We need a folding six-rotor crop-spraying drone that carries 30 litres. It's for spraying contractors and farm co-ops who fly it themselves all season and pay for every repair. Plan on 1,000 a year. I'd like the build cost, without battery and charger, under $4,500, so where the cheaper way does the job, take it.

Two people work with it from a pickup. Folded, it has to fit in 1.5 m of load bed between wheel arches 1.1 m apart, and without battery and liquid it can't be over 30 kg, because they lift it down by hand. At the field edge they need a fresh load and a fresh battery in without tools. At the highest rate a full load should be out in four minutes, and one charge must hold the machine up at full weight for six minutes with everything running. They go from weedkiller to fungicide in one day, so droplet size has to change without anyone swapping parts. For gusts and pull-ups I want total lift of at least 1.7 times the full weight.

It works on 40 °C afternoons, the chemicals corrode things, and it gets hosed down every evening. Expect hard landings on stubble with a full load, say three times its weight on the legs. When a blade, a leg or an arm breaks, their own workshop should be able to change it with hand tools and not send the machine back to us.

# The design

**What it weighs, and what that asks of a rotor**

I start with mass, because everything else follows from it. Thirty litres is 30 kg. I allow about 26 kg for the machine and 10 kg for a battery, so it takes off at 66.2 kg. That is 649 N, or 108 N per rotor in hover. Lift of 1.7 times the weight means 184 N per rotor. I size the structure for the drive's rated peak of 265 N.

A 914 mm (36 inch) propeller gives 110 N for about 1.3 kW on the shaft, or 1.5 kW from the battery. At 2,750 rpm the shaft then carries roughly 4.5 N·m. A 100 rpm/V outrunner rated at 5 N·m, with an 11 N·m peak, drives it directly. A smaller geared motor would add six gearboxes for the operator to maintain. On a 51.8 V pack each drive draws 29 A in hover, 174 A in all. Half the voltage would double that in every plug and board. The plugs limit each drive to 90 A for some seconds, which gives about 226 N. So the plugs set the usable lift, not the motors.

The pack is 28 Ah. Pumps and nozzles add about 5 A, so 80% of the charge lasts 22.4 Ah / 180 A = 7.5 minutes at full weight.

**Six long arms in a pickup bed**

The propellers fix the arm lengths. The side rotors stand 1,018 mm apart fore and aft, which leaves 104 mm between blade tips. That needs side arms of 795 mm from pivot to rotor, or 861 mm to the end of the lamp.

The simplest fold is straight down for all six. It fails for the side arms: their pivots are 565 mm above the ground. Folding them level along the body fails too, because the front and rear arms of one side would meet halfway. I tilt the side hinges 17.5° from vertical. The rear arms then swing forward and down, the front arms back and up, and where they cross their axes are 129 mm apart in height. The tubes are 40 mm across. Each side arm snaps into a rubber-lined clip.

The nose and tail arms are short enough to fold down: 500 mm to the rotor, from pivots at 579 mm. The nose arm ends about 14 mm off the ground, so it can't grow. These two arms rise 9°, and the lean of their rotors costs 1.2% of their lift.

With the blades laid back, I work out a folded size of about 1.24 m long, 0.95 m wide and 0.92 m high.

**A joint that stays tight**

At peak thrust a side arm puts 265 N × 0.795 m = 211 N·m on its pivot. An over-centre latch closes to one fixed length and loses grip as the joint wears. I use a hand nut, M48 × 2. It draws a cone over the coned end of the hinge root and so takes up wear. An O-ring is squeezed over the last three turns to keep the nut from shaking loose. The arm turns on a 6 mm shoulder screw in reamed holes.

All six arms use the same root, fitting and nut. That makes 6,000 of each a year, enough to pay for dies, so root and nut are die cast in A380. Only the cone, thread, trough, pivot screw seats and holes are machined. The dies ask for draft, and for a trough that opens to one side. The fitting is turned from 6061 tube and hard anodised.

The arm tubes are carbon, 40 × 37 mm. Where the tube leaves its fitting the moment is 265 N × 0.687 m = 182 N·m. On a section modulus of 1,683 mm³ that is 108 MPa. Aluminium tubes of the same size would add about 0.9 kg over the six arms. A glass outer ply keeps carbon and aluminium apart in the wet.

**Motor pods and propellers**

Each speed controller sits right under its motor, in a finned die-cast housing in the rotor wash. I reckon on 45 W of heat and 0.03 m² of surface, for a rise of about 20 K. A controller inside the sealed body would have no such air.

The blades are moulded in PA6-GF30. Carbon blades would be lighter, but blades are what the operator breaks most, and the cost aim decides. At 4,300 rpm a blade pulls about 5.3 kN. Across the eye's 205 mm² that averages 26 MPa. At the edge of the bore I estimate up to 109 MPa, which is about the strength of wet glass-filled nylon. That leaves nothing in hand against a thrown blade, so before release the eye must get a larger section, worked out for hot, wet nylon at 4,300 rpm. It will cost some grams and a bigger hub.

**A frame around a tank**

The tank goes in the middle, so that the balance changes little as it empties: the load's centre lies only 15 mm ahead of the rotors' centre. The battery sits 219 mm aft. Pumps and avionics in the head balance part of it, and the rotors trim out the rest. A tank in the middle splits the frame into a head and a tail, joined by two extruded rails, 35 × 60 mm, that pass the tank.

Plates and decks are 3 mm 6061, laser cut and drilled in a jig. Carbon laminate would be lighter but dearer, and the mass limit doesn't need it. Screws in clearance holes can slip, so 6 mm spring pins take the shear where plates meet rails and arm blocks.

The tank is rotationally moulded in HDPE with a 3.2 mm wall. At 1,000 a year the cheap mould suits it, and the hollow shape with its leaning neck needs no core. It holds about 30.8 litres to the lip. It rests on two rubber pads, and two spring plungers hold it down. The crew can refill it through the 72 mm mouth, or lift it out once they part its hose and the level switch's plug. The battery drops into the tail onto blade contacts, under two more plungers.

**Liquid**

With pressure nozzles, droplet size depends on the tip, so a new job means new tips. Spinning discs change droplet size with speed. I hang one under each side rotor. Two bought 5 l/min diaphragm pumps each feed the two nozzles of one side, which empties the tank in three minutes.

The discs are the tighter limit. At 7.5 l/min in all, each throws 0.031 kg/s from a 33 mm radius. The nozzle motor's rated 0.025 N·m then holds about 7,000 rpm. At 12,000 rpm, for fine droplets, it covers only about 1.1 l/min per nozzle.

**Legs**

Three times full weight on four legs is 487 N each. A splayed leg standing free would have a lever of about 0.28 m at its knee. For 20 × 1.5 mm tube that means 366 MPa, more than 6061-T6 can take. So 12 mm braces tie left to right, and the skids tie front to rear. Sawn and bent tube keeps spares cheap.

**Wires and water**

Each half of the frame has a moulded box for its board, with the deck as lid on a foam gasket. The rear board takes the battery and feeds three drives. A heavy pair through the right rail feeds the front board and the other three. Arm leads run inside the tubes, past the pivot, and enter through gripping glands. Hoses run outside in clips.

**Building and repairing it**

Lower plates, rails and boxes go together first, then hinge roots and landing gear. The arms come ready wired. Pumps and covers follow, then the decks, canopy, tank, propellers and battery. A blade comes out once its hub plate is unscrewed. A leg comes out after its clamp bolt and the screws of the shells that join it to brace and skid. The right front leg also has two cable ties to cut.

**Check against the brief**

- 30 litres: 30.8 to the lip by calculation, to be tested on the first tanks, as moulding shrinkage could use up that margin.
- Load bed: met, 1.24 × 0.95 m against 1.5 × 1.1 m.
- Lifting mass: met, 36.2 kg less the 10 kg battery is 26.2 kg, against 30 kg.
- Lift: 6 × 226 / 649 = 2.1 times full weight, to be tested on a thrust stand. All six drives then draw 6 × 90 = 540 A from one pack, and the battery's maker has yet to confirm that it gives this for those seconds.
- Six minutes: 7.5 calculated, to be tested.
- Load out in four minutes: the pumps need three. To be tested, and only with discs at about 7,000 rpm or less.
- Droplet size: set by disc speed, range to be tested. Fine droplets mean a slower rate.
- Tool-free battery and refill: met. Two plungers drawn by hand free the battery, its contacts plug in as it drops, and the filler cap unscrews by hand.
- 40 °C, hosing and chemicals: to be tested.
- Hard landing: not shown. The 366 MPa is for a free leg; the stress in the braced legs and their joints has to be worked out before release, also for a landing on two legs first. Then to be tested with braces and skids fitted.
- Workshop repair: met for blades and legs, missed for arms. An arm's leads get their plugs after they pass the gland, so a new arm needs a soldering iron, and a rear or tail arm also needs the tail deck lifted. The leads of the two front side arms have to be fished through under the head deck. Split glands that seat from inside the boxes must replace the closed ones before the first sale, so that a new arm can come with its plugs on. Whether the power plug passes the 24 mm bore behind the pivot has to be tried, and the split has to stand the hosing.
- Build cost: not costed, so the $4,500 stays open until parts and assembly are priced, which must happen before release. The moulded blades, aluminium decks, shared joint and rotationally moulded tank serve it.

Besides the legs, three weak spots remain. The blade eye needs an overspeed test with wet blades. The folding joint needs a load test at 211 N·m. The drives have no fuses of their own, so a shorted controller relies on the battery's protection. No machine may ship until each drive has a fuse on its board, which takes room on both boards. It must carry 90 A for those seconds and open before the lead burns or the battery's protection stops all six rotors, to be tried with a shorted controller. None of these three changes is in the model yet: it still has the smaller blade eye and the closed glands, and it lacks the drive fuses.

design.py (build123d, millimetres) builds the pieces and their assembly, and ends with product, the parts list, where each made piece names the folder of its shop programs. Its other words: bodies: what moves as one, the first standing still; joins: how the copies of a body hold; joints: a tree, each at 0 in the pose drawn; stops: copies that meet at the end of a range; order: each copy with the way it comes from, and how far; show: about six seconds of the product at work; carries: the load of its use; yearly: how many are made in a year; spec: the ratings, loads, sizes and flows of such a product; drives: what moves each axis; tools: tool points with their payload; balances: it walks, flies, swims or balances; harnesses: wires and cables with their ends, holds and runs, cut to length. Part 1 of 5:

FILE: design.py
"""30 litre folding spray hexacopter. The nose points to -y, the aircraft's left is +x."""
from collections import namedtuple
from functools import cache
from math import atan2, cos, degrees, hypot, radians, sin, sqrt, tan

from build123d import *


# ---------------------------------------------------------------- sizes
WALL, DRAFT = 2.5, 1  # mouldings
PITCH = {3: 0.5, 4: 0.7, 5: 0.8, 6: 1, 12: 1.5}  # ISO metric coarse; M12 is fine
CLEAR = {3: 3.4, 4: 4.5, 5: 5.5, 6: 6.6}
PILOT = 2.9  # for 3.5 mm thread-forming screws
SINK_D, SINK_DEPTH = 9.4, 0.2  # M4 countersunk heads, ISO 10642, lie this far under the face
CLINCH_HOLE = 5.4  # for M4 self-clinching nuts
STRETCHED = 0.975  # the bore of a soft ring, against what it grips
SIDES, ENDS = (1, -1), (-1, 1)
UP, DOWN = Vector(0, 0, 1), Vector(0, 0, -1)
EAST, AFT = Vector(1, 0, 0), Vector(0, 1, 0)

# Arms
ARM_Z = 565
SIDE_PIVOT, SIDE_SWEEP, SIDE_LENGTH, SIDE_FOLD, SIDE_ROLL = (212, 211, ARM_Z), 22, 795, 105, 17.5
END_PIVOT, END_RISE, END_LENGTH, END_FOLD = (0, 400, 579), 9, 500, {-1: 96, 1: 109}  # each folds until its nut meets the bumper on the lower plate
BUMPER_Y, BUMPER_T, BUMPER_W = {-1: 368.3, 1: 357.2}, 4, 28
TUBE_D, TUBE_BORE, TUBE_START, TUBE_PAST = 40, 37, 30, 30

# Folding joint: x runs along the arm from the pivot, and the arm folds toward -z
ROOT_D, ROOT_TIP, ROOT_BASE, ROOT_FLOOR, ROOT_SHOULDER, ROOT_END = 58, 52, -52, -43, 14, 36
ROOT_BORE, ROOT_CHEEK, ROOT_FLATS, ROOT_SPOT, ROOT_PCD = 46, 9, 54.8, 14, 37
CABLE_BORE, PIVOT_D, PIVOT_SHOULDER, PIVOT_TAIL = 24, 6, 55, 9.5  # an ISO 7379 shoulder screw in reamed holes
LOCK_THREAD, LOCK_PITCH, LOCK_FROM, LOCK_TO, LOCK_TURNS = 48, 2, 42, 77, 10  # M48 x 2
LOCK_RING, LOCK_RING_AT, RING_GROOVE = (44, 4), 38.9, (44.7, 4.15)  # the cone squeezes this O-ring over the last three turns, so that the nut cannot shake loose
FITTING_D, FITTING_BORE, FITTING_TAIL, FITTING_END, SLEEVE_D, GLUE_GAP = 45.9, 35, -10, 108, 45, 0.1
CABLE_SLOT, CABLE_SLOT_END, CABLE_SLOT_Z = 24, 29, -11
NUT_D, NUT_FROM, NUT_WAIST, NUT_TO, NUT_RIBS = 60, 21, 44, 60, 12
BUNG, BUNG_AT = (10.8, TUBE_BORE + 1, 12), 110  # it keeps spray out of tube and pod, and holds the harness off the tube's edge
PIN_D, PIN_LENGTH = 4, 8
PIN_AT = NUT_TO + LOCK_TURNS * LOCK_PITCH + PIN_D / 2  # it pins the bonded tube, and stops the nut

# Motor pod: x outward from the rotor axis, z up from the tube's axis
POD_W, POD_HALF, POD_BACK, POD_STEP, POD_TOP, POD_CORNER, POD_GAP, POD_DRAFT = 62, 46, -76, 14, 41, 3.5, 0.5, 1.5
POD_CASE_W, POD_CASE_BACK, FIN_T, SIDE_FINS, BACK_FINS = 47, -70, 3, (-64, -57, -50, -43, -36, 36), (-14, -7, 0, 7, 14)  # cooling fins
POD_SCREWS = [(x, y) for x in (-25, 25) for y in (-25.5, 25.5)]
POD_COLUMN, POD_COLUMN_FOOT, CLAMP_COLUMN, CLAMP_FLANGE, PEDESTAL = 11, 10, 8.5, (56, 3.5), (66, 42, 25)
TUBE_SCREW_X, TUBE_SCREW_Z, TUBE_SCREW_RIB = 8.5, 6, (10, 55)
MOTOR_PLATE_T, MOTOR_PCD, PHASE_AT, PHASE_SLOT = 6, 50, 31, (14, 8)
MOTOR_Z = POD_TOP + MOTOR_PLATE_T
MOTOR_D, MOTOR_H, STATOR_D, STATOR_H, STATOR_Z, TEETH, POLES, SHAFT_D = 104, 35, 96, 18, 8.5, 36, 42, 12
FLUX_RING_BORE, FLUX_RING_Z = 100.4, (7, 29)  # the bell's steel rim closes the flux behind the magnets
BEARING, BEARING_Z = (12, 28, 8), (3, 19)  # 6001
ESC_X, ESC_W, ESC_Z, ESC_FOOT = (-66, 39), 40, 23, 32
DOME_FROM, DOME_FLANGE, DOME_TO = 40, 49, 66

# Propeller, 36 inch
PROP_D, BLADE_PIVOT, BLADE_FOLD, HUB_PCD = 914, 41, (-112, 120), 25  # a blade folds either way until it meets the hub
HUB_D, HUB_END_D, HUB_T, HUB_PLATE_T, BLADE_ROOT_D, WASHER_T, WAVE_H = 34, 28, 7, 3, 40, 1, 1
BUSH_D, BUSH_H = 16, 15
EYE_COLLAR, EYE_RIM, EYE_WEB = 23.5, 2.5, 5  # the eye is cored from both sides between its collar and its rim
BLADE_ROOT_T, HUB_H, HUB_GATE = BUSH_H - 2 * WASHER_T - WAVE_H, HUB_T + BUSH_H, HUB_D / 2 + 1.2
BLADE = [  # distance from the pivot, chord, twist, thickness, rise
    (48, 50, 13, 6, 0), (76, 64, 19, 6, 0), (112, 74, 18.5, 6, 0), (177, 70, 14, 6, 1),
    (257, 58, 10, 5, 2), (337, 45, 8, 3.6, 3), (392, 34, 7, 2.6, 4), (PROP_D / 2 - BLADE_PIVOT, 22, 6.5, 2.2, 4.5)]
SHANK, SHANK_LAND = [(0, 38, 0, 6, 0), (18, 40, 0, 6, 0), (30, 43, 4, 6, 0), BLADE[0]], 5  # it leaves the eye with blunt edges and runs into the aerofoil without a step
BLADE_LAND, STOW_SKEW = 1, 20

# Nozzle drop, in the pod's frame
NOZZLE_X, MOUNT_WAIST, MOUNT_FOOT, MOUNT_FLOOR, MOUNT_D, MOUNT_SCREW = -13, -40, -58, -53.5, 42, 15
ROD_D, ROD_BORE, ROD_PITCH, ROD_TOP, ROD_LENGTH, ROD_THREADS = 12, 7, 1, -41, 123, (25, 12)  # both threads are set with pipe sealant
NOZZLE_Z, NOZZLE_H, NOZZLE_D, SHROUD_D, DISC_D = -152, 63, 31, 76, 66
LEAD_X, LEAD_HOLE, PEG_D = 1, 6, 10  # a hollow peg clocks the pod and takes the nozzle's lead into the tube
HOSE_D, HOSE_DROP, HOSE_EYE = 8, 31, 36  # the eyes carry the hose clear of the arm clip's jaw
HOSE_CLIPS, HOSE_CLIP_W = (132, 163), 5  # one clip stands so far from the pivot, the other from the rotor

# Frame
FRAME_H, PLATE_T = 60, 3
FLOOR_Z, DECK_Z = ARM_Z - FRAME_H / 2, ARM_Z + FRAME_H / 2
UNDER_Z, TOP_Z = FLOOR_Z - PLATE_T, DECK_Z + PLATE_T
RAIL_IN, RAIL_OUT, RAIL_HALF, WEB, FLANGE, TONGUE = 130, 165, 149, 2.5, 5, 95
RAIL_X, RAIL_SCREWS = (RAIL_IN + RAIL_OUT) / 2, (106, 138)
SHEAR_PIN, SHEAR_PIN_IN, RAIL_PIN = (6, 10), 6, sum(RAIL_SCREWS) / 2  # an ISO 8752 pin takes the shear wherever a plate meets a rail or a block
BEAM_W, BEAM_HALF, BEAM_SCREWS, BEAM_SCREW_IN, BEAM_Y = 14, 115, (-100, 0, 100), 9, {-1: -167, 1: 133}
BLOCK_T, BLOCK_Y, BLOCK_SCREWS = 12, (-32, 38), (-26, 32)
END_BLOCK_T, END_BLOCK_W, END_BLOCK_SCREW = 16, 64, 25
POSTS = {-1: (98, -316), 1: (112, 347.5)}
WELL_X, WELL_Y = 94, (148, 290)  # the battery's opening
HEAD_EDGE = [(60, -354), (141, -334), (141, -224)]
TAIL_EDGE, TAIL_EAVES = [(130, 354), (142, 342), (142, 224)], [(134, 361), (149, 346), (149, 224)]  # the deck overhangs the cover
CLIP_EAR = [(156, 224), (172, 197), (228, 190), (228, 162), (182, 151)]
PLAIN_CORNER = [(156, 224), (182, 165), (182, 151)]
ANTENNA_EAR = [(167, 224), (180, 244), (202, 244), (208, 229), (196, 206), (181, 192), (181, 151)]
HATCH, HATCH_R, GROMMETS, GROMMET_HOLE, COAX_HOLE = (-78, 78, -291, -236), 10, [(33, -196), (-33, -196)], 20, 8  # the hatch lies over the head board's plugs and fuses
COAX_D, ANTENNA_LEAD, AERIAL_LEAD = 1.4, (129, -210), (120, -314)  # where these leads come up through the deck
TRUSS_T, TRUSS_CHORD, TRUSS_TOP, TRUSS_SCREWS, TRUSS_SCREW_Z = 3, (488, 500), 556, (-70, 70), 548
TRUSS_EDGE = [(118, TRUSS_CHORD[1]), (84, 540), (84, TRUSS_TOP)]
TRUSS_WINDOWS = [[(-42, 497), (42, 497), (0, 531)], *([(s * 12, 534), (s * 70, 534), (s * 54, 500)] for s in SIDES), *([(s * 63, 497), (s * 109, 497), (s * 79, 531)] for s in SIDES)]
BEND_R = 4

# Arm clips: x outward and y toward the foot from the middle of the jaw
CLIP_AT, CLIP_T, CLIP_WALL, CLIP_SOLE, CLIP_SCREWS, CLIP_SCREW_Z = 378, 14, 3, 4.5, (-55, -42), 7
LINER_T, LINER_W, LINER_WRAP = 2.5, 12, 216

# Landing gear
LEG_D, LEG_WALL, LEG_OFFSET, KNEE_Z, KNEE_R, LEG_SPLAY = 20, 1.5, 12, 435, 60, (0.3, 0.6)
SOCKET_D, SOCKET_H, SOCKET_FLANGE, SOCKET_PAD, SOCKET_BOLT = 28, 48, 4.5, 14.5, 38
SOCKET_BORE, SOCKET_SLIT = LEG_D + 0.02, (2.5, 32)  # reamed H8; the bolt draws the slit socket onto its leg
FOOT_D, FOOT_R, FOOT_LEG, FOOT_SKID, FOOT_BOLT, SHELL_GAP = 29, 50, 24, 46, 11, 0.2
BRACE_D, BRACE_WALL, BRACE_Z = 12, 1.5, 279
TEE_D, TEE_H, TEE_BRANCH_D, TEE_BRANCH, TEE_SEAT, TEE_SCREW = 26, 30, 18, 34, 14, 26

# Canopy: each facet by three of its corners
CANOPY_NOSE, CANOPY_WAIST, CANOPY_BACK, RIM_Z, RIM_SLOPE, GASKET_T, GASKET_SQUEEZE = -425, -226, -168, 554, 5, 3, 1
CANOPY_SEAT = TOP_Z + GASKET_T - GASKET_SQUEEZE
SKIRT_T, SKIRT_X, SKIRT_Y, CANOPY_EAR, EAR_T = 1.6, 137.5, (-328, -221), (154.5, -173), 3  # an inner wall shuts the avionics off from the open nose
CANOPY_FRONT = [(0, CANOPY_NOSE, RIM_Z), (112, CANOPY_NOSE, RIM_Z), (0, -406, 640)]
CANOPY_REAR = [(0, CANOPY_BACK, TOP_Z), (100, CANOPY_BACK, TOP_Z), (0, CANOPY_BACK - 4, 680)]
CANOPY_FLANK = [(181, -298, 543), (178, -295, 622), (162, CANOPY_WAIST, TOP_Z)]
CANOPY_FACETS = [
    [(112, CANOPY_NOSE, RIM_Z), (139, -394, 551), (136, -388, 598)], [(139, -394, 551), (181, -298, 543), (178, -295, 622)], CANOPY_FLANK,
    [(82, -416, 597), (115, -416, 597), (78, -300, 652)], [(136, -388, 598), (178, -295, 622), (78, -300, 652)], [(178, -295, 622), (78, -300, 652), (70, -170, 664)]]
HUMP_FACETS = [
    [(40, -406, 640), (82, -416, 597), (37, -312, 692)], [(37, -312, 692), (80, -305, 652), (40, -170, 678)], [(90, -420, 540), (90, -170, 540), (86, -300, 650)]]
HUMP_TOP = [[(0, -406, 640), (40, -406, 640), (0, -312, 692)], [(0, -312, 692), (37, -312, 692), (0, -170, 680)]]
ARCH_W, ARCH_Z = 74, 583
CANOPY_BOSSES = [(s * x, y, z) for s in SIDES for x, y, z in ((100, -374, 598), (151, -297, 610))]
COVER_Z = UNDER_Z - WALL
CHIN_FACETS = [
    [(112, CANOPY_NOSE, RIM_Z), (139, -394, 551), (100, -392, COVER_Z)], [(139, -394, 551), (181, -298, 543), (168, -298, COVER_Z)],
    [(181, -298, 543), (163.5, CANOPY_WAIST, 537), (172, -298, COVER_Z)]]
CHIN_FRONT, CHIN_SLOT = [(0, CANOPY_NOSE, RIM_Z), (112, CANOPY_NOSE, RIM_Z), (0, -392, COVER_Z)], -357
TAIL_COVER = [(147, 226), (147, 345), (133, 359)]
TAIL_COVER_SCREWS = [(s * x, y) for s in SIDES for x, y in ((112, 238), (58, 348))]
TAIL_NOTCH, TAIL_LIGHT, LAMP_HOLE = (68, 338), (75, 566), 12

# Tank
TANK_WALL, TANK_FRONT, TANK_BACK, TANK_HALF, TANK_BOTTOM, TANK_SHOULDER, TANK_R = 3.2, -161, 127, 124, 298, 602, 20
TANK_SEAM, TANK_RIDGE, TANK_BLEND = 30, 728, 7
TANK_LOWER = [
    [(TANK_HALF, 0, 0), (TANK_HALF, 100, 0), (TANK_HALF, 0, 100)], [(TANK_HALF, 88, 0), (TANK_HALF, 88, 100), (92, TANK_BACK, 0)]]
TANK_SUMP = [(0, TANK_FRONT, 345), (100, TANK_FRONT, 345), (0, -105, TANK_BOTTOM)]
TANK_UPPER = [[(160, TANK_FRONT, 0), (160, TANK_FRONT, 100), (200, -76, 0)], [(200, -76, 0), (200, -76, 100), (200, TANK_BACK, 0)]]
TANK_TOP = [[(0, y, z), (100, y, z), (0, TANK_SEAM, TANK_RIDGE)] for y, z in ((TANK_FRONT, 712), (TANK_BACK, 726))]
TANK_BEVEL = [(204, TANK_BACK, 666), (110, TANK_BACK, 730), (204, 0, 666)]
TANK_GROOVE, TANK_GUTTER, TANK_SADDLE = (46, 34, 16), (18, 10, 8), (95, 58, 26)  # half width at the face, at the floor, depth
SADDLE_CROWN, SADDLE_R, SADDLE_ARC = 718, 900, 40  # the saddle's floor arches over the seam, so that the far shoulder vents to the filler
TANK_CATCH, TANK_CATCH_Z, TANK_KEY = (9, 8, 10), 578, (22, TANK_FRONT + 10)  # grooves for the plungers, and the deck's tongue in the front groove
TICKS, TICK_SIZE = range(626, 667, 10), (14, 1.6, 0.6)  # about a litre apart
NECK_AT, NECK_LEAN, NECK_D, NECK_H, NECK_ROOT, MOUTH_D = (164, TANK_SEAM, 735), 28, 95, 24, (118, 66), 72
CREST_D, CREST_W, FLANK, CAP_PITCH, THREAD_Z, THREAD_TURNS = 99.4, 1.4, 20, 6, 3, 2
CAP_PLAY, CAP_GROOVE_W, CAP_RELIEF = 0.6, 1.6, (101, 17, 26.4)
CAP_D, CAP_LUGS, CAP_LUG_R, VENT_D, VENT_H, VENT_HOLE, SEAL_T, SEAL_SQUEEZE = 106, 6, 64, 50, 15, 8, 4, 1.3
OUTLET, LEVEL_SWITCH = (0, -40, 22), (60, -75, 16)  # x, y and hole
SEAL_D, SEAL_BORE, PAD_LENGTH = 98, 79, 170
BUFFER, BUFFER_Z, BUFFER_AT = (30, 14, 6), 550, 64  # hollow strips centre the tank, and give 3.5 mm a side to a large one

BATTERY_HALF, BATTERY_Y, BATTERY_Z, BATTERY_HEAD = 90, (149, 289), (405, 690), (74, 330, 607)
GUIDE_T, GUIDE_FLANGE, GUIDE_OUT, GUIDE_FOOT, GUIDE_LENGTH, GUIDE_SCREW = 3, 7, 124.5, 526, 110, (110, 24)
GUIDE_PLAY, CONTACT_FLOAT, UPSTAND, LUG_X, LUG_H = 0.3, 1.5, (7, 23), 104, 10  # the guides locate the pack, and its contacts float
BATTERY_MID, SEAT_Z = sum(BATTERY_Y) / 2, TOP_Z + GUIDE_FLANGE
BLADE_SOCKET, BLADE_SOCKET_SIZE, BLADE_SOCKET_RIM, BLADE_SOCKET_FOOT = (-45, 313), (42, 22), 4, 6
BLADE_SOCKET_SCREWS = [(BLADE_SOCKET[0] + s * 31, BLADE_SOCKET[1]) for s in SIDES]

# Index plungers M12 x 1.5 lock the battery and the tank; a quarter turn of the knob keeps the pin drawn back
PLUNGER_D, PLUNGER_PIN, PLUNGER_HEX, PLUNGER_KNOB = 12, 6, (14, 7), (25, 24)
PLUNGERS = {"Battery": (20, 6), "Tank": (36, 12)}  # length of the thread, travel
BATTERY_PIN_Z, TANK_PIN_Z = SEAT_Z + LUG_H + PLUNGER_PIN / 2 + 0.2, TANK_CATCH_Z - TANK_CATCH[1] + PLUNGER_PIN / 2 + 0.5

# Sealed boxes round the boards, each with its deck for a lid
BOX_WALL, BOX_DRAFT, BOX_R, BOX_TOP = 2, 0.6, 3.5, DECK_Z - GASKET_T + GASKET_SQUEEZE
HEAD_BOX_Y, TAIL_BOX_Y = (-298, -226), (250, 341)
BOX_PLANS = {-1: [(134, y) for y in HEAD_BOX_Y], 1: [(WELL_X + 1, WELL_Y[1] + 1), (WELL_X + 1, TAIL_BOX_Y[0]), *((141, y) for y in TAIL_BOX_Y)]}
GLANDS, GLAND_REACH = {"Arm gland": (25, 10.8), "Trunk gland": (16, 9), "Lead gland": (12, 4)}, 6  # hole in the wall, bore as fitted
ARM_ENTRY, TRUNK_ENTRY, SIGNAL_ENTRY, LEAD_ENTRIES = {-1: 66, 1: 118}, {-1: -110, 1: -118}, {-1: 98, 1: 120}, (41, -41, 23, -23)
ENTRY_HIGH, ENTRY_LOW = 577, 552

# Boards and avionics
BOARD_T, BOSS_H, HEAVY_HOLE, HEAVY_PITCH = 2.4, 4.6, 6.5, {"lugs": 20, "blades": 24}
BOARD_Z, TERMINAL, LUG_T = FLOOR_Z + BOSS_H, (34, 16, 10), 2
POWER_BOARD, POWER_BOARD_SCREWS = (-136, 136, 295, 336), [(-132, 331), (-96, 331), (30, 302), (98, 331), (132, 312)]
HEAD_BOARD, HEAD_BOARD_SCREWS = (-129, 112, -294, -230), [*((x, y) for x in (-86, 86) for y in (-289, -236)), (-124, -265), (17, -247)]
TRUNK_NETS = "PWM3 PWM4 PWM5 DISC CANH CANL V12 LAMP VSENSE GND"
POWER_SOCKETS = {  # kind, x, y, turn, nets
    "J1": ("blades", *BLADE_SOCKET, 0, "VBAT GND CANH CANL"), "J2": ("lugs", TRUNK_ENTRY[1], 305, 0, "VBAT GND"),
    "J3": ("XT90", 116, 324, 0, "VBAT GND"), "J4": ("XT90", -116, 324, 180, "VBAT GND"), "J5": ("XT90", 64, 310, 90, "VBAT GND"),
    "J6": ("XA", 94, 304, 0, "VNOZ1 GND DISC PWM3 GND"), "J7": ("XA", -91.5, 303, 0, "VNOZ2 GND DISC PWM5 GND"), "J8": ("XA", 44, 310, 90, "PWM4 GND"),
    "J9": ("PH", SIGNAL_ENTRY[1], 301, 0, TRUNK_NETS), "J10": ("XA", 78, 320, 0, "V12 LAMP")}
HEAD_SOCKETS = {
    "J1": ("lugs", TRUNK_ENTRY[-1], -281, 0, "VBAT GND"),
    "J3": ("XT90", ARM_ENTRY[-1], -282, 0, "VBAT GND"), "J4": ("XT90", -ARM_ENTRY[-1], -282, 0, "VBAT GND"), "J5": ("XT90", 0, -251, 0, "VBAT GND"),
    "J6": ("XA", ARM_ENTRY[-1], -258, 0, "VNOZ1 GND DISC PWM2 GND"), "J7": ("XA", -ARM_ENTRY[-1], -258, 0, "VNOZ2 GND DISC PWM6 GND"), "J8": ("XA", 0, -271, 0, "PWM1 GND"),
    "J9": ("PH", SIGNAL_ENTRY[-1], -270, 0, TRUNK_NETS),
    "J10": ("XA", 42, -254, 0, "VPUMP1 GND PUMP1"), "J11": ("XA", -42, -254, 0, "VPUMP2 GND PUMP2"),
    "J12": ("PH", 0, -240, 0, "PWM1 PWM2 PWM3 PWM4 PWM5 PWM6 PUMP1 PUMP2 DISC BLINK VSENSE GND"),
    "J13": ("PH", -44, -268, 0, "VPMU GND V12 GND V12 GND"), "J14": ("PH", 44, -268, 0, "V12 GND CANH CANL"),
    "J15": ("XA", 25, -264, 90, "V12 GND CANH CANL V12 GND"), "J16": ("XA", -25, -264, 90, "V12 GND CANH CANL V12 GND CANH CANL")}
MODULES = {  # x, y, length, width, height
    "Flight controller": (0, -206, 72, 48, 20), "Power module": (-95, -206, 50, 32, 14), "Bus hub": (95, -206, 50, 32, 14),
    "Radio": (107, -272, 48, 50, 20), "Positioning receiver": (-107, -272, 48, 50, 16)}
RECEIVER_AT, RECEIVER_POST, RECEIVER_H, RECEIVER_T = (0, -298), (36, -14), 35, 2
RECEIVER_PLATE = [(20, -26), (42, -20), (42, -6), (18, 26)]

# Equipment
ANTENNA_AT, ANTENNA_D, ANTENNA_TOP, ANTENNA_BASE, ANTENNA_SCREW = (192, -228), 20, 656, (29, 23, 20), 9
AERIAL_AT, AERIAL_HOLE = (152, -262), 6.5
HOLDER_T, HOLDER_HALF, SHELF_Z, HOLDER_Y = 2.5, 132, 497, (-314, -291, -226)
HOLDER_SCREWS = [(x, -305) for x in (-118, -46, 46, 118)]
PUMP_X, PUMP_Z, PORT_Y, PUMP_EAR, PUMP_EAR_Y, PUMP_PORT, METER_PORT, METER_SCREW = 96, 468, -280, 28, -243, 44, 36, (10, -274)
STEM_D, BARB_D, BARB_LENGTH, UNION, SUCTION_D = 12, 13, 11, (18, 1.5, 6), 16  # a union nut M18 x 1.5 squeezes each suction hose onto its barb
BRACKET_T, CAMERA_AT, CAMERA_SIZE, CAMERA_MOUNT_W, CAMERA_SCREW, LIGHT_X = 2.5, (0, -322, 476), (96, 27, 30), 76, 24, 34
CAMERA_MOUNT_SCREWS = [(x, -333) for x in (-14, 14)]
RADAR_W, RADAR_Z, RADAR_DEPTH, RADAR_SHELF, SADDLE_X, SADDLE_SCREW, SADDLE_PEG = 62, (262, 327), 30, (256, 68), 20, 12, 5
GROUND_RADAR, GROUND_RADAR_SCREW = (74, 80, 22), (20, 54)

# ---------------------------------------------------------------- places worked out from the sizes
Arm = namedtuple("Arm", "name sx sy frame hinge pod length fold spin blades")


def arm(name, sx, sy, spin, heading):
    """One arm. spin: 1 anticlockwise from above. heading: where its blades point, from +x."""
    if sx:
        (x, y, z), length, fold, roll = SIDE_PIVOT, SIDE_LENGTH, SIDE_FOLD, -sx * sy * (90 - sy * SIDE_ROLL)
        yaw, rise = degrees(atan2(sy * sin(radians(SIDE_SWEEP)), sx * cos(radians(SIDE_SWEEP)))), 0
    else:
        (x, y, z), length, fold, roll, yaw, rise = END_PIVOT, END_LENGTH, END_FOLD[sy], 0, 90 * sy, END_RISE
    frame = Pos(sx * x, sy * y, z) * Rot(Z=yaw) * Rot(Y=-rise)
    return Arm(name, sx, sy, frame, frame * Rot(X=roll), frame * Pos(X=length), length, fold, spin, heading - yaw)


ARMS = [arm("left front", 1, -1, -1, 80), arm("left rear", 1, 1, 1, -62), arm("right rear", -1, 1, 1, 20), arm("right front", -1, -1, -1, 80),
        arm("nose", 0, -1, 1, 14), arm("tail", 0, 1, -1, 0)]
SIDE_ARMS, END_ARMS = ARMS[:4], ARMS[4:]


def spot(place, *at):
    return (place * Pos(Vector(*at))).position


def way(place, *along):
    return spot(place, *along) - place.position


def facing(at, along):
    return Plane(at, z_dir=along).location


def circle_of(d, count, start=45):
    return [(d / 2 * cos(radians(start + 360 * k / count)), d / 2 * sin(radians(start + 360 * k / count))) for k in range(count)]


def block_place(a):
    """The one corner block serves all four corners, turned over as each needs."""
    if not a.sx:
        return a.frame * Pos(X=ROOT_BASE - END_BLOCK_T / 2)
    turn = {(1, -1): Rot(), (1, 1): Rot(X=180), (-1, 1): Rot(Y=180), (-1, -1): Rot(Z=180)}[a.sx, a.sy]
    return a.frame * Pos(X=ROOT_BASE - BLOCK_T / 2) * turn


def socket_place(a):
    inward = -a.sx * a.sy
    return a.frame * Pos(ROOT_BASE - BLOCK_T / 2, inward * LEG_OFFSET, UNDER_Z - ARM_Z) * Rot(Z=90 - 90 * inward)


def leg_line(a):
    """Top, knee, and the corner where leg and skid would meet."""
    top, drop = socket_place(a).position, KNEE_Z - FOOT_D / 2
    knee = Vector(top.X, top.Y, KNEE_Z)
    return top, knee, knee + Vector(a.sx * LEG_SPLAY[0], a.sy * LEG_SPLAY[1], -1) * drop


def leg_place(a):
    return Pos(leg_line(a)[0]) * Rot(Z=degrees(atan2(a.sy * LEG_SPLAY[1], a.sx * LEG_SPLAY[0])))


def foot_place(a):
    """x along the skid, the leg toward +y."""
    _, knee, corner = leg_line(a)
    return Plane(corner, x_dir=AFT * -a.sy, z_dir=(AFT * -a.sy).cross(knee - corner)).location


def tee_place(a):
    """x along the brace, the leg toward +y."""
    _, knee, corner = leg_line(a)
    return Plane(knee + (corner - knee) * ((KNEE_Z - BRACE_Z) / (KNEE_Z - corner.Z)), x_dir=EAST * -a.sx, z_dir=(EAST * -a.sx).cross(knee - corner)).location


def brace_place(a):
    return Plane((0, tee_place(a).position.Y, BRACE_Z), x_dir=EAST, z_dir=way(tee_place(a), UP)).location


def clip_place(a):
    """The clip that takes this arm when it is folded."""
    folded = a.hinge * Rot(Y=a.fold)
    along = way(folded, EAST)
    return Plane(spot(folded, CLIP_AT + CLIP_T / 2, 0, 0), x_dir=along.cross(UP * a.sy), z_dir=-along).location


def hose_clips(a):
    return HOSE_CLIPS[0], a.length - HOSE_CLIPS[1]


def entry(x, y, z, out):
    """On the drafted outer face of a box's front (out = -1) or rear wall."""
    lean = tan(radians(BOX_DRAFT))
    return facing((x, y - out * lean * (BOX_TOP - z), z), (0, out, -lean))


def inner_entry(end, x, z):
    """In the wall that faces the tank."""
    return entry(x, TAIL_BOX_Y[0] if end > 0 else HEAD_BOX_Y[1], z, -end)


ENTRIES = {
    "Arm gland": [*(inner_entry(a.sy, a.sx * ARM_ENTRY[a.sy], ENTRY_HIGH) for a in SIDE_ARMS), entry(0, HEAD_BOX_Y[0], ENTRY_HIGH, -1)],
    "Trunk gland": [inner_entry(e, TRUNK_ENTRY[e] - s * HEAVY_PITCH["lugs"] / 2, ENTRY_LOW) for s in SIDES for e in ENDS],
    "Lead gland": [*(inner_entry(-1, x, ENTRY_HIGH) for x in LEAD_ENTRIES), *(inner_entry(e, SIGNAL_ENTRY[e], ENTRY_LOW) for e in ENDS), entry(TAIL_LIGHT[0], TAIL_BOX_Y[1], TAIL_LIGHT[1], 1)]}
LEG_TOP, LEG_KNEE, LEG_CORNER = leg_line(ARMS[1])
LEG_BEND = degrees(atan2(hypot(*LEG_SPLAY), 1))
FOOT_ANGLE, TEE_ANGLE = (LEG_KNEE - LEG_CORNER).get_angle(-AFT), (LEG_KNEE - LEG_CORNER).get_angle(-EAST)
FOOT_TANGENT = FOOT_R / tan(radians(FOOT_ANGLE / 2))
SHIN, SKID_HALF = (LEG_KNEE - LEG_CORNER).length - FOOT_TANGENT, LEG_CORNER.Y - FOOT_TANGENT
BRACE_HALF, BRACE_Y = tee_place(ARMS[1]).position.X - TEE_SEAT, tee_place(ARMS[1]).position.Y
SOCKET_FACE = SOCKET_PAD - SOCKET_BOLT * tan(radians(DRAFT / 2)) + 0.02
CLIP_FOOT = Plane(clip_place(ARMS[2]).inverse() * Pos(0, 0, UNDER_Z))
NECK = Pos(NECK_AT) * Rot(Y=NECK_LEAN)
RADAR_Y = -BRACE_Y - BRACE_D / 2 - BRACKET_T
RECEIVER_FEET, RECEIVER_Z = [(s * RECEIVER_POST[0], RECEIVER_AT[1] + RECEIVER_POST[1]) for s in SIDES], TOP_Z + RECEIVER_H

# ---------------------------------------------------------------- holes
Bore = namedtuple("Bore", "at along d depth tap thread blind reamed sink", defaults=[0, 0, False, False, 0])


def tapped(at, along, size, thread, blind=False):
    return Bore(Vector(at), Vector(along), round(size - PITCH[size], 1), thread + 3 * PITCH[size] * blind, size, thread, blind)


def plain(at, along, d, depth):
    return Bore(Vector(at), Vector(along), d, depth)


def across(at, along, d, width):
    return plain(Vector(at) - Vector(along) * (width / 2), along, d, width)


def pin_hole(at, along):
    return plain(at, along, SHEAR_PIN[0], SHEAR_PIN_IN + 0.5)._replace(blind=True)


def end_block_holes():
    own, lean = block_place(END_ARMS[1]).inverse(), tan(radians(END_RISE))
    middle, holes = block_place(END_ARMS[1]).position, []
    for z, into in ((DECK_Z, DOWN), (FLOOR_Z, UP)):
        y = middle.Y - (z + 5 * into.Z - middle.Z) * lean
        holes += [*(tapped(spot(own, s * END_BLOCK_SCREW, y, z), way(own, into), 5, 11, True) for s in SIDES), pin_hole(spot(own, 0, y, z), way(own, into))]
    return holes


def tube_screw_holes():
    """Square to the drafted ribs of the pod."""
    lean = tan(radians(POD_DRAFT))
    y = TUBE_SCREW_RIB[1] / 2 - lean * (POD_TOP - TUBE_SCREW_Z)
    return [tapped((e * TUBE_SCREW_X, s * y, TUBE_SCREW_Z), Vector(0, -s, lean).normalized(), 4, 9) for s in SIDES for e in SIDES]


def leg_holes(a):
    """For the socket's bolt, the tee's screw and the foot's bolt."""
    own, foot = leg_place(a).inverse(), foot_place(a) * Rot(Z=FOOT_ANGLE)
    socket, tee = own * socket_place(a), own * tee_place(a)
    return [across(spot(socket, 0, 0, -SOCKET_BOLT), way(socket, EAST), CLEAR[4], LEG_D), across(tee.position, way(tee, UP), CLEAR[3], LEG_D),
            across(spot(own * foot, FOOT_TANGENT + FOOT_LEG - FOOT_BOLT, 0, 0), way(own * foot, UP), CLEAR[4], LEG_D)]


def clip_holes(hand):
    n = CLIP_FOOT.z_dir
    y = (CLIP_FOOT.origin.dot(n) - CLIP_SCREW_Z * n.Z) / n.Y
    return [plain((hand * x, y, CLIP_SCREW_Z), -n, CLEAR[4], CLIP_SOLE) for x in CLIP_SCREWS]


ROOT_HOLES = [tapped((ROOT_BASE, y, z), EAST, 5, ROOT_FLOOR - ROOT_BASE) for y, z in circle_of(ROOT_PCD, 4)]
PIVOT_HOLE = across((0, 0, 0), AFT, PIVOT_D, ROOT_FLATS)._replace(reamed=True)
FITTING_HOLES = [across((0, 0, 0), AFT, PIVOT_D + 0.03, FITTING_D)._replace(reamed=True), plain((PIN_AT, 0, SLEEVE_D / 2), DOWN, PIN_D, 4)]  # reamed large by what the hard coat grows
TUBE_SCREW_HOLES = tube_screw_holes()
CLAMP_HOLES = [tapped((NOZZLE_X, s * MOUNT_SCREW, -PEDESTAL[2]), UP, 3, 6, True) for s in SIDES]
SOCKET_HOLES = [across((0, 0, -SOCKET_BOLT), EAST, CLEAR[4], 2 * SOCKET_FACE + 0.2), plain((0, 0, -SOCKET_H), UP, SOCKET_BORE, SOCKET_H)._replace(reamed=True, sink=LEG_D + 2),
                *(plain((0, y - LEG_OFFSET, 0), DOWN, CLEAR[5], SOCKET_FLANGE) for y in BLOCK_SCREWS)]
BLOCK_PATTERN = circle_of(ROOT_PCD, 4, 45 + SIDE_ROLL)
BLOCK_HOLES = [tapped((0, y, s * FRAME_H / 2), UP * -s, 5, 11, True) for s in SIDES for y in BLOCK_SCREWS]
BLOCK_HOLES += [pin_hole((0, LEG_OFFSET, s * FRAME_H / 2), UP * -s) for s in SIDES]
END_BLOCK_HOLES = end_block_holes()
END_BLOCK_BORES = [across((0, 0, 0), EAST, CABLE_BORE, END_BLOCK_T), *(across((0, y, z), EAST, CLEAR[5], END_BLOCK_T) for y, z in circle_of(ROOT_PCD, 4))]
RAIL_HOLES = [tapped((0, e * y, s * FRAME_H / 2), UP * -s, 4, FLANGE) for s in SIDES for e in SIDES for y in RAIL_SCREWS]
RAIL_HOLES += [plain((0, e * RAIL_PIN, s * FRAME_H / 2), UP * -s, SHEAR_PIN[0], FLANGE) for s in SIDES for e in SIDES]
RAIL_SIDE_HOLES = [tapped((RAIL_OUT - RAIL_X, y, TRUSS_SCREW_Z - ARM_Z), -EAST, 4, 2 * WEB) for y in TRUSS_SCREWS]
RAIL_SIDE_HOLES += [tapped((RAIL_OUT - RAIL_X, 0, TANK_PIN_Z - ARM_Z), -EAST, PLUNGER_D, RAIL_OUT - RAIL_IN)]
BEAM_HOLES = [tapped((x, BEAM_SCREW_IN, s * FRAME_H / 2), UP * -s, 4, FLANGE) for s in SIDES for x in BEAM_SCREWS]
TRUSS_HOLES = [plain(spot(socket_place(a), a.sy * (SOCKET_FACE + TRUSS_T), 0, -SOCKET_BOLT), way(socket_place(a), EAST * -a.sy), CLEAR[4], TRUSS_T) for a in ARMS[:2]]
SKID_HOLES = [across((0, s * (SKID_HALF - FOOT_SKID + FOOT_BOLT), 0), UP, CLEAR[4], LEG_D) for s in SIDES]
BRACE_HOLES = [across((s * (BRACE_HALF + TEE_SEAT - TEE_SCREW), 0, 0), UP, CLEAR[3], BRACE_D) for s in SIDES]
BRACE_BACK = way(brace_place(ARMS[0]).inverse(), AFT)  # pegs in the radar's saddles keep it from turning
BRACE_HOLES += [plain(EAST * s * SADDLE_X + BRACE_BACK * BRACE_D / 2, -BRACE_BACK, SADDLE_PEG, 2 * BRACE_WALL) for s in SIDES]
MOTOR_PLATE_HOLES = [*(tapped((x, y, 0), UP, 4, MOTOR_PLATE_T) for x, y in POD_SCREWS), *(plain((x, y, 0), UP, CLEAR[4], MOTOR_PLATE_T)._replace(sink=SINK_D) for x, y in circle_of(MOTOR_PCD, 4))]
HUB_HOLES = [*(tapped((s * BLADE_PIVOT, 0, 0), UP, 6, HUB_T) for s in SIDES), *(plain((x, y, 0), UP, CLEAR[3], HUB_H) for x, y in circle_of(HUB_PCD, 4))]
GUIDE_HOLES = [*(tapped((GUIDE_SCREW[0], s * GUIDE_SCREW[1], SEAT_Z), DOWN, 4, GUIDE_FLANGE) for s in SIDES), tapped((GUIDE_OUT, 0, BATTERY_PIN_Z), -EAST, PLUNGER_D, UPSTAND[0])]
HOLDER_NUTS = [plain((s * PUMP_X + e * PUMP_EAR, PUMP_EAR_Y, SHELF_Z), UP, CLINCH_HOLE, HOLDER_T) for s in SIDES for e in SIDES]
TANK_HOLES = [plain((x, y, TANK_BOTTOM), UP, d, TANK_WALL + 2) for x, y, d in (OUTLET, LEVEL_SWITCH)]
PLATE_HOLES = {
    -1: [*(tapped((x, y, 0), UP, 3, PLATE_T) for x, y in HEAD_BOARD_SCREWS + CAMERA_MOUNT_SCREWS), *(plain((x, y, 0), UP, CLINCH_HOLE, PLATE_T) for x, y in HOLDER_SCREWS)],
    1: [tapped((x, y, 0), UP, 3, PLATE_T) for x, y in POWER_BOARD_SCREWS + BLADE_SOCKET_SCREWS + TAIL_COVER_SCREWS]}
DECK_HOLES = {-1: [tapped((s * CANOPY_EAR[0], CANOPY_EAR[1], 0), UP, 3, PLATE_T) for s in SIDES], 1: []}
ANTENNA_PLACES = [Pos(s * ANTENNA_AT[0], ANTENNA_AT[1], TOP_Z) * Rot(Z=-s * SIDE_SWEEP) for s in SIDES]


def frame_screws(end):
    """The M4 screws of the head's (-1) or the tail's (1) plate and deck: rails, beam and posts."""
    return [*((s * RAIL_X, end * y) for s in SIDES for y in RAIL_SCREWS), *((x, BEAM_Y[end] + end * BEAM_SCREW_IN) for x in BEAM_SCREWS), *((s * POSTS[end][0], POSTS[end][1]) for s in SIDES)]


def block_screws(arms, z, tap=5):
    at = [spot(block_place(a), h.at) for a in arms for h in (BLOCK_HOLES if a.sx else END_BLOCK_HOLES) if h.tap == tap]
    return [(p.X, p.Y) for p in at if abs(p.Z - z) < 1]


def shear_pins(end, z):
    return [*((s * RAIL_X, end * RAIL_PIN) for s in SIDES), *block_screws(arms_at(end), z, tap=0)]


def plate_holes(end, deck):
    """What the jig drills after the laser."""
    return (DECK_HOLES if deck else PLATE_HOLES)[end] + [plain((x, y, 0), UP, SHEAR_PIN[0], PLATE_T) for x, y in shear_pins(end, DECK_Z if deck else FLOOR_Z)]


def clip_screws(arms):
    return [tuple(spot(clip_place(a), h.at))[:2] for a in arms for h in clip_holes(-a.sx)]


def arms_at(end, among=ARMS):
    return [a for a in among if a.sy == end]


# ---------------------------------------------------------------- sketch and feature helpers
def level(z):
    return Plane.XY.offset(z)


def outline(points, plane=Plane.XY, r=0):
    turn = sum(a[0] * b[1] - a[1] * b[0] for a, b in zip(points, [*points[1:], points[0]]))
    with BuildSketch(plane) as sketch:
        Polygon(*(points if turn > 0 else points[::-1]), align=None)
        if r:
            fillet(sketch.vertices(), r)
    return sketch.sketch


def oblong(x0, x1, y0, y1, r=0, plane=Plane.XY):
    return outline([(x0, y0), (x1, y0), (x1, y1), (x0, y1)], plane, r)


def centred(length, width, r=0, plane=Plane.XY, at=(0, 0)):
    return oblong(at[0] - length / 2, at[0] + length / 2, at[1] - width / 2, at[1] + width / 2, r, plane)


def discs(d, at=((0, 0),), plane=Plane.XY):
    with BuildSketch(plane) as sketch:
        with Locations(*at):
            Circle(d / 2)
    return sketch.sketch


def lozenge(middle_d, end_d, ends, plane=Plane.XY):
    """A round middle with a smaller round lobe at each x in ends, joined by tangents."""
    with BuildSketch(plane) as sketch:
        Circle(middle_d / 2)
        for x in ends:
            c = (middle_d - end_d) / 2 / x
            s = sqrt(1 - c * c)
            near, far = (middle_d / 2 * c, middle_d / 2 * s), (x + end_d / 2 * c, end_d / 2 * s)
            add(outline([near, far, (far[0], -far[1]), (near[0], -near[1])]))
            add(discs(end_d, [(x, 0)]))
    return sketch.sketch


def both_sides(half):
    return [*half, *((-x, y) for x, y in half[::-1])]


def strip(line, thickness, plane):
    """The section of bent sheet about its middle line."""
    points, normals = [Vector(p) for p in line], []
    for a, b in zip(points, points[1:]):
        normals.append((b - a).normalized().cross(UP))
    mitres = [normals[0], *((m + n) / (1 + m.dot(n)) for m, n in zip(normals, normals[1:])), normals[-1]]
    left, right = ([p + m * (s * thickness / 2) for p, m in zip(points, mitres)] for s in SIDES)
    with BuildSketch(plane) as sketch:
        add(outline([(p.X, p.Y) for p in left + right[::-1]]))
        for k in range(1, len(points) - 1):
            outer, inner = (left, right) if normals[k - 1].cross(normals[k]).Z > 0 else (right, left)
            fillet(sketch.vertices().sort_by_distance(inner[k])[0], BEND_R)
            fillet(sketch.vertices().sort_by_distance(outer[k])[0], BEND_R + thickness)
    return sketch.sketch


def rod(at, along, d, length):
    return Solid.make_cylinder(d / 2, length, Plane(Vector(at), z_dir=along))


def core_pin(at, along, d, length):
    """A moulded hole with draft, d across at its far end."""
    return Solid.make_cone(d / 2 + length * tan(radians(0.6 * DRAFT)), d / 2, length, Plane(Vector(at), z_dir=along))


def drilled(holes):
    """What drills and taps take away; threads stand at their major diameter."""
    cuts = []
    for h in holes:
        cuts.append(rod(h.at, h.along, h.tap or h.d, h.thread or h.depth))
        if h.blind and h.tap:
            cuts.append(rod(h.at + h.along * h.thread, h.along, h.d, h.depth - h.thread))
        if h.blind:
            cuts.append(Solid.make_cone(h.d / 2, 0, 0.3 * h.d, Plane(h.at + h.along * h.depth, z_dir=h.along)))
        if h.sink:
            cuts.append(Solid.make_cone(h.sink / 2, 0, h.sink / 2, Plane(h.at, z_dir=h.along)))
    return cuts


def facet(corners, inside, inset=0):
    a, b, c = (Vector(p) for p in corners)
    normal = (b - a).cross(c - a).normalized()
    return Plane(a, z_dir=normal if normal.dot(a - Vector(inside)) > 0 else -normal).offset(-inset)


def faceted(box, single, paired, inside, inset=0):
    """A block (y0, y1, z0, z1) cut back to its facets; the paired ones stand on both sides."""
    y0, y1, z0, z1 = box
    with BuildPart() as block:
        extrude(oblong(-300, 300, y0 + inset, y1 - inset, plane=level(z0 + inset)), z1 - z0 - 2 * inset)
        for corners in [*single, *paired, *([(-x, y, z) for x, y, z in f] for f in paired)]:
            split(bisect_by=facet(corners, inside, inset), keep=Keep.BOTTOM)
    return block.part


def mirrored(piece, plane):
    with BuildPart() as other:
        mirror(piece, plane)
    return other.part


# ---------------------------------------------------------------- folding joint
def root_opening():
    """The open side of the trough, with draft toward the coned end."""
    sections = []
    for x, ease in ((ROOT_FLOOR, 0), (ROOT_END + 4, 1)):
        half, cheek = ROOT_BORE / 2 + 0.1 + 0.8 * ease, ROOT_CHEEK + 1.5 * (1 - ease)
        sections.append(outline(both_sides([(half, -1.5 + 1.5 * ease), (half, -cheek), (40 + ease, -cheek), (40 + ease, -40 - ease)]), Plane.YZ.offset(x)))
    with BuildPart() as opening:
        loft(sections, ruled=True)
    return opening.part


def root_cone(x):
    """The radius of the cone on which the lock nut wedges."""
    return (ROOT_TIP + (ROOT_D - ROOT_TIP) * (ROOT_END - x) / (ROOT_END - ROOT_SHOULDER)) / 2


ROOT_OUTSIDE = [(ROOT_END, ROOT_TIP / 2 - 0.5), (ROOT_END - 0.5, root_cone(ROOT_END - 0.5)), (ROOT_SHOULDER, ROOT_D / 2), (ROOT_BASE + 0.5, ROOT_D / 2 - 0.9), (ROOT_BASE, ROOT_D / 2 - 1.4)]
ROOT_INSIDE = [(ROOT_END, ROOT_BORE / 2 + 0.5), (ROOT_END - 0.5, ROOT_BORE / 2), (-26, ROOT_BORE / 2), (-27, ROOT_BORE / 2 - 1.2)]
ROOT_CORED = [(ROOT_FLOOR, ROOT_BORE / 2 - 1.4), (ROOT_FLOOR, CABLE_BORE / 2 + 2), (ROOT_FLOOR - 2, CABLE_BORE / 2 + 0.2), (ROOT_BASE, CABLE_BORE / 2)]


def make_hinge_root():
    with BuildPart() as root:
        revolve(outline(ROOT_OUTSIDE + (ROOT_INSIDE + ROOT_CORED)[::-1]), Axis.X)
        add(root_opening(), mode=Mode.SUBTRACT)
        add([rod((0, s * ROOT_FLATS / 2, 0), AFT * s, ROOT_SPOT, 5) for s in SIDES], mode=Mode.SUBTRACT)
        add(drilled([*ROOT_HOLES, PIVOT_HOLE]), mode=Mode.SUBTRACT)
    return root.part


FITTING_BALL = (FITTING_TAIL, sqrt((FITTING_D / 2) ** 2 - FITTING_TAIL ** 2))
FITTING_OUTSIDE = [(0, FITTING_D / 2), (LOCK_FROM - 1, FITTING_D / 2), (LOCK_FROM, LOCK_THREAD / 2), (LOCK_TO, LOCK_THREAD / 2), (LOCK_TO + 1.5, SLEEVE_D / 2),
                   (FITTING_END - 0.8, SLEEVE_D / 2), (FITTING_END, SLEEVE_D / 2 - 0.8)]
FITTING_INSIDE = [(FITTING_END, TUBE_D / 2 + 0.6), (FITTING_END - 0.5, TUBE_D / 2 + GLUE_GAP), (TUBE_START, TUBE_D / 2 + GLUE_GAP), (TUBE_START, FITTING_BORE / 2)]


def cable_slot(plane=Plane.XY):
    return oblong(FITTING_TAIL - 14, CABLE_SLOT_END, -CABLE_SLOT / 2, CABLE_SLOT / 2, 8, plane)


def make_arm_fitting():
    with BuildPart() as fitting:
        with BuildSketch():
            with BuildLine():
                RadiusArc(FITTING_BALL, FITTING_OUTSIDE[0], FITTING_D / 2)  # a ball about the pivot clears the trough
                Polyline(*FITTING_OUTSIDE, *FITTING_INSIDE, (FITTING_TAIL, FITTING_BORE / 2), FITTING_BALL)
            make_face()
        revolve(axis=Axis.X)
        revolve(oblong(LOCK_RING_AT - RING_GROOVE[1] / 2, LOCK_RING_AT + RING_GROOVE[1] / 2, RING_GROOVE[0] / 2, FITTING_D), Axis.X, mode=Mode.SUBTRACT)
        extrude(cable_slot(level(CABLE_SLOT_Z)), -FITTING_D / 2, mode=Mode.SUBTRACT)
        add(drilled(FITTING_HOLES), mode=Mode.SUBTRACT)
    return fitting.part


NUT_INSIDE = [(NUT_FROM, root_cone(NUT_FROM) + 0.4), (NUT_FROM + 0.5, root_cone(NUT_FROM + 0.5)), (LOCK_FROM - 1, root_cone(LOCK_FROM - 1)), (LOCK_FROM, LOCK_THREAD / 2), (NUT_TO, LOCK_THREAD / 2)]


def nut_body(start=NUT_FROM):
    with BuildPart() as body:
        revolve(outline([(start, 0), (start, NUT_D / 2), (NUT_WAIST, NUT_D / 2 - 1.2), (NUT_TO - 1, NUT_D / 2 - 3), (NUT_TO, NUT_D / 2 - 4), (NUT_TO, 0)]), Axis.X)
        extrude(discs(5, circle_of(NUT_D - 3, NUT_RIBS, 15), Plane.YZ.offset(start)), NUT_WAIST - start, taper=1.5)  # grip ribs
    return body.part


def make_lock_nut():
    with BuildPart() as nut:
        add(nut_body())
        revolve(outline([(NUT_FROM, 0), *NUT_INSIDE, (NUT_TO, 0)]), Axis.X, mode=Mode.SUBTRACT)
    return nut.part


def arm_tube(length, rolls):
    with BuildPart() as tube:
        revolve(oblong(TUBE_START, length + TUBE_PAST, TUBE_BORE / 2, TUBE_D / 2), Axis.X)
        for roll in rolls:
            add(drilled([across((PIN_AT, 0, 0), way(Rot(X=roll), UP), PIN_D + 0.2, TUBE_D + 2)]), mode=Mode.SUBTRACT)
        add(rod((length + LEAD_X, 0, 0), DOWN, PEG_D + 0.2, TUBE_D), mode=Mode.SUBTRACT)
        add([rod(h.at + EAST * length, h.along, h.tap + 0.2, 14) for h in TUBE_SCREW_HOLES], mode=Mode.SUBTRACT)
    return tube.part

def make_side_tube():
    return arm_tube(SIDE_LENGTH, (90 - SIDE_ROLL, 90 + SIDE_ROLL))


def make_end_tube():
    return arm_tube(END_LENGTH, (0,))


def make_hose_clip():
    with BuildPart() as clip:
        with BuildSketch():
            Circle(TUBE_D / 2 + 2)
            add(lozenge(22, HOSE_D + 4, [HOSE_EYE]))
        extrude(amount=HOSE_CLIP_W / 2, both=True)
        Hole(TUBE_D / 2 * STRETCHED)
        with Locations((HOSE_EYE, 0)):
            Hole(HOSE_D / 2 + 0.05)
    return clip.part


JAW_R = TUBE_D / 2 + LINER_T
CLIP_POCKET = [(-62.5, 90), (-59.5, 42), (-49, 1), (-39, -15.5), (-25, -23), (-6, -24.5), (-18, -18), (-25.5, -5.5),
               (-25.5, 5.5), (-18, 18), (-7, 24), (-22, 29), (-29.5, 42), (-35, 90)]


def clip_pocket():
    with BuildPart() as pocket:
        extrude(outline(CLIP_POCKET, r=0.8), CLIP_T - CLIP_WALL, taper=DRAFT)
        split(bisect_by=CLIP_FOOT.offset(-CLIP_SOLE), keep=Keep.BOTTOM)
    return pocket.part


@cache
def clip_moulding():
    x, y = circle_of(2 * JAW_R, 1, 180 - LINER_WRAP / 2)[0]
    with BuildPart() as clip:
        with BuildSketch():
            with BuildLine():
                ThreePointArc((x, -y), (-JAW_R, 0), (x, y))
                Polyline((x, y), (12, 24.5), (10, 27), (-6, 26.5))
                RadiusArc((-6, 26.5), (-27, 46), 22)
                Polyline((-27, 46), (-32, 92), (-66, 92))
                RadiusArc((-66, 92), (-52, 0), -330)
                RadiusArc((-52, 0), (-14, -27), -42)
                Polyline((-14, -27), (10, -27), (12, -24.5), (x, -y))
            make_face()
        extrude(amount=CLIP_T, taper=DRAFT / 2)
        split(bisect_by=CLIP_FOOT, keep=Keep.BOTTOM)
        add(clip_pocket(), mode=Mode.SUBTRACT)
    return clip.part


def make_right_arm_clip():
    with BuildPart() as clip:
        add(clip_moulding())
        add(drilled(clip_holes(1)), mode=Mode.SUBTRACT)
    return clip.part


def make_left_arm_clip():
    return mirrored(make_right_arm_clip(), Plane.YZ)


def make_clip_liner():
    """It reaches past the tube's middle, so that the tube snaps in."""
    with BuildPart() as liner:
        revolve(oblong(TUBE_D / 2, JAW_R, -LINER_W / 2, LINER_W / 2, plane=Plane.XZ), Axis.Z, LINER_WRAP)
    return liner.part


def make_tube_bung():
    return ring(*BUNG)


# ---------------------------------------------------------------- motor pod
def pod_pocket():
    """The controller's room."""
    half = POD_CASE_W / 2 - WALL
    with BuildPart() as pocket:
        extrude(oblong(POD_CASE_BACK + WALL, POD_HALF - WALL, -half, half, 2, level(POD_TOP)), POD_STEP + WALL - POD_TOP, taper=POD_DRAFT)
        fillet(pocket.edges().group_by(Axis.Z)[0], 0.8)
        add(rod((POD_BACK, 0, 0), EAST, TUBE_D + 2 * WALL, 130), mode=Mode.SUBTRACT)
    return pocket.part


def lead_slot():
    with BuildPart() as slot:
        extrude(oblong(ESC_FOOT - 0.6, ESC_X[1] + 0.6, -11.3, 11.3, 2, level(POD_STEP)), 10, taper=-2)
    return slot.part


def pod_casting():
    """With its clamp it shows 0.03 m2 to the rotor's wash: 20 K for the controller's 45 W."""
    top, half = level(POD_TOP), POD_CASE_W / 2
    step = [(POD_BACK - 1, POD_STEP), (-POD_HALF - 0.5, POD_STEP), (-POD_HALF, 0), (POD_BACK - 1, 0)]
    ribs = [  # length, width, corner, middle, and the height at which it ends
        *((FIN_T, POD_W, 1.2, (x, 0), POD_STEP) for x in SIDE_FINS), *((16, FIN_T, 1.2, (POD_BACK + 8, y), POD_STEP) for y in BACK_FINS),
        *((POD_COLUMN, POD_W, 5, (x, 0), POD_COLUMN_FOOT) for x, _ in POD_SCREWS[::2]), *((*TUBE_SCREW_RIB, 1.3, (s * TUBE_SCREW_X, 0), POD_GAP) for s in SIDES)]
    with BuildPart() as housing:
        extrude(oblong(POD_CASE_BACK, POD_HALF, -half, half, POD_CORNER, top), POD_GAP - POD_TOP, taper=POD_DRAFT)
        extrude(outline(step, Plane.XZ), POD_W, both=True, mode=Mode.SUBTRACT)
        for length, width, corner, middle, z in ribs:
            extrude(centred(length, width, corner, top, middle), z - POD_TOP, taper=POD_DRAFT)
        add([pod_pocket(), rod((POD_BACK - 1, 0, 0), EAST, TUBE_D, 130)], mode=Mode.SUBTRACT)
        add(lead_slot(), mode=Mode.SUBTRACT)
        extrude(discs(CLEAR[4], POD_SCREWS, top), POD_COLUMN_FOOT - POD_TOP, taper=-POD_DRAFT, mode=Mode.SUBTRACT)
    return housing.part


def make_pod_housing():
    with BuildPart() as housing:
        add(pod_casting())
        add(drilled([h._replace(thread=h.thread + 1) for h in TUBE_SCREW_HOLES]), mode=Mode.SUBTRACT)
    return housing.part
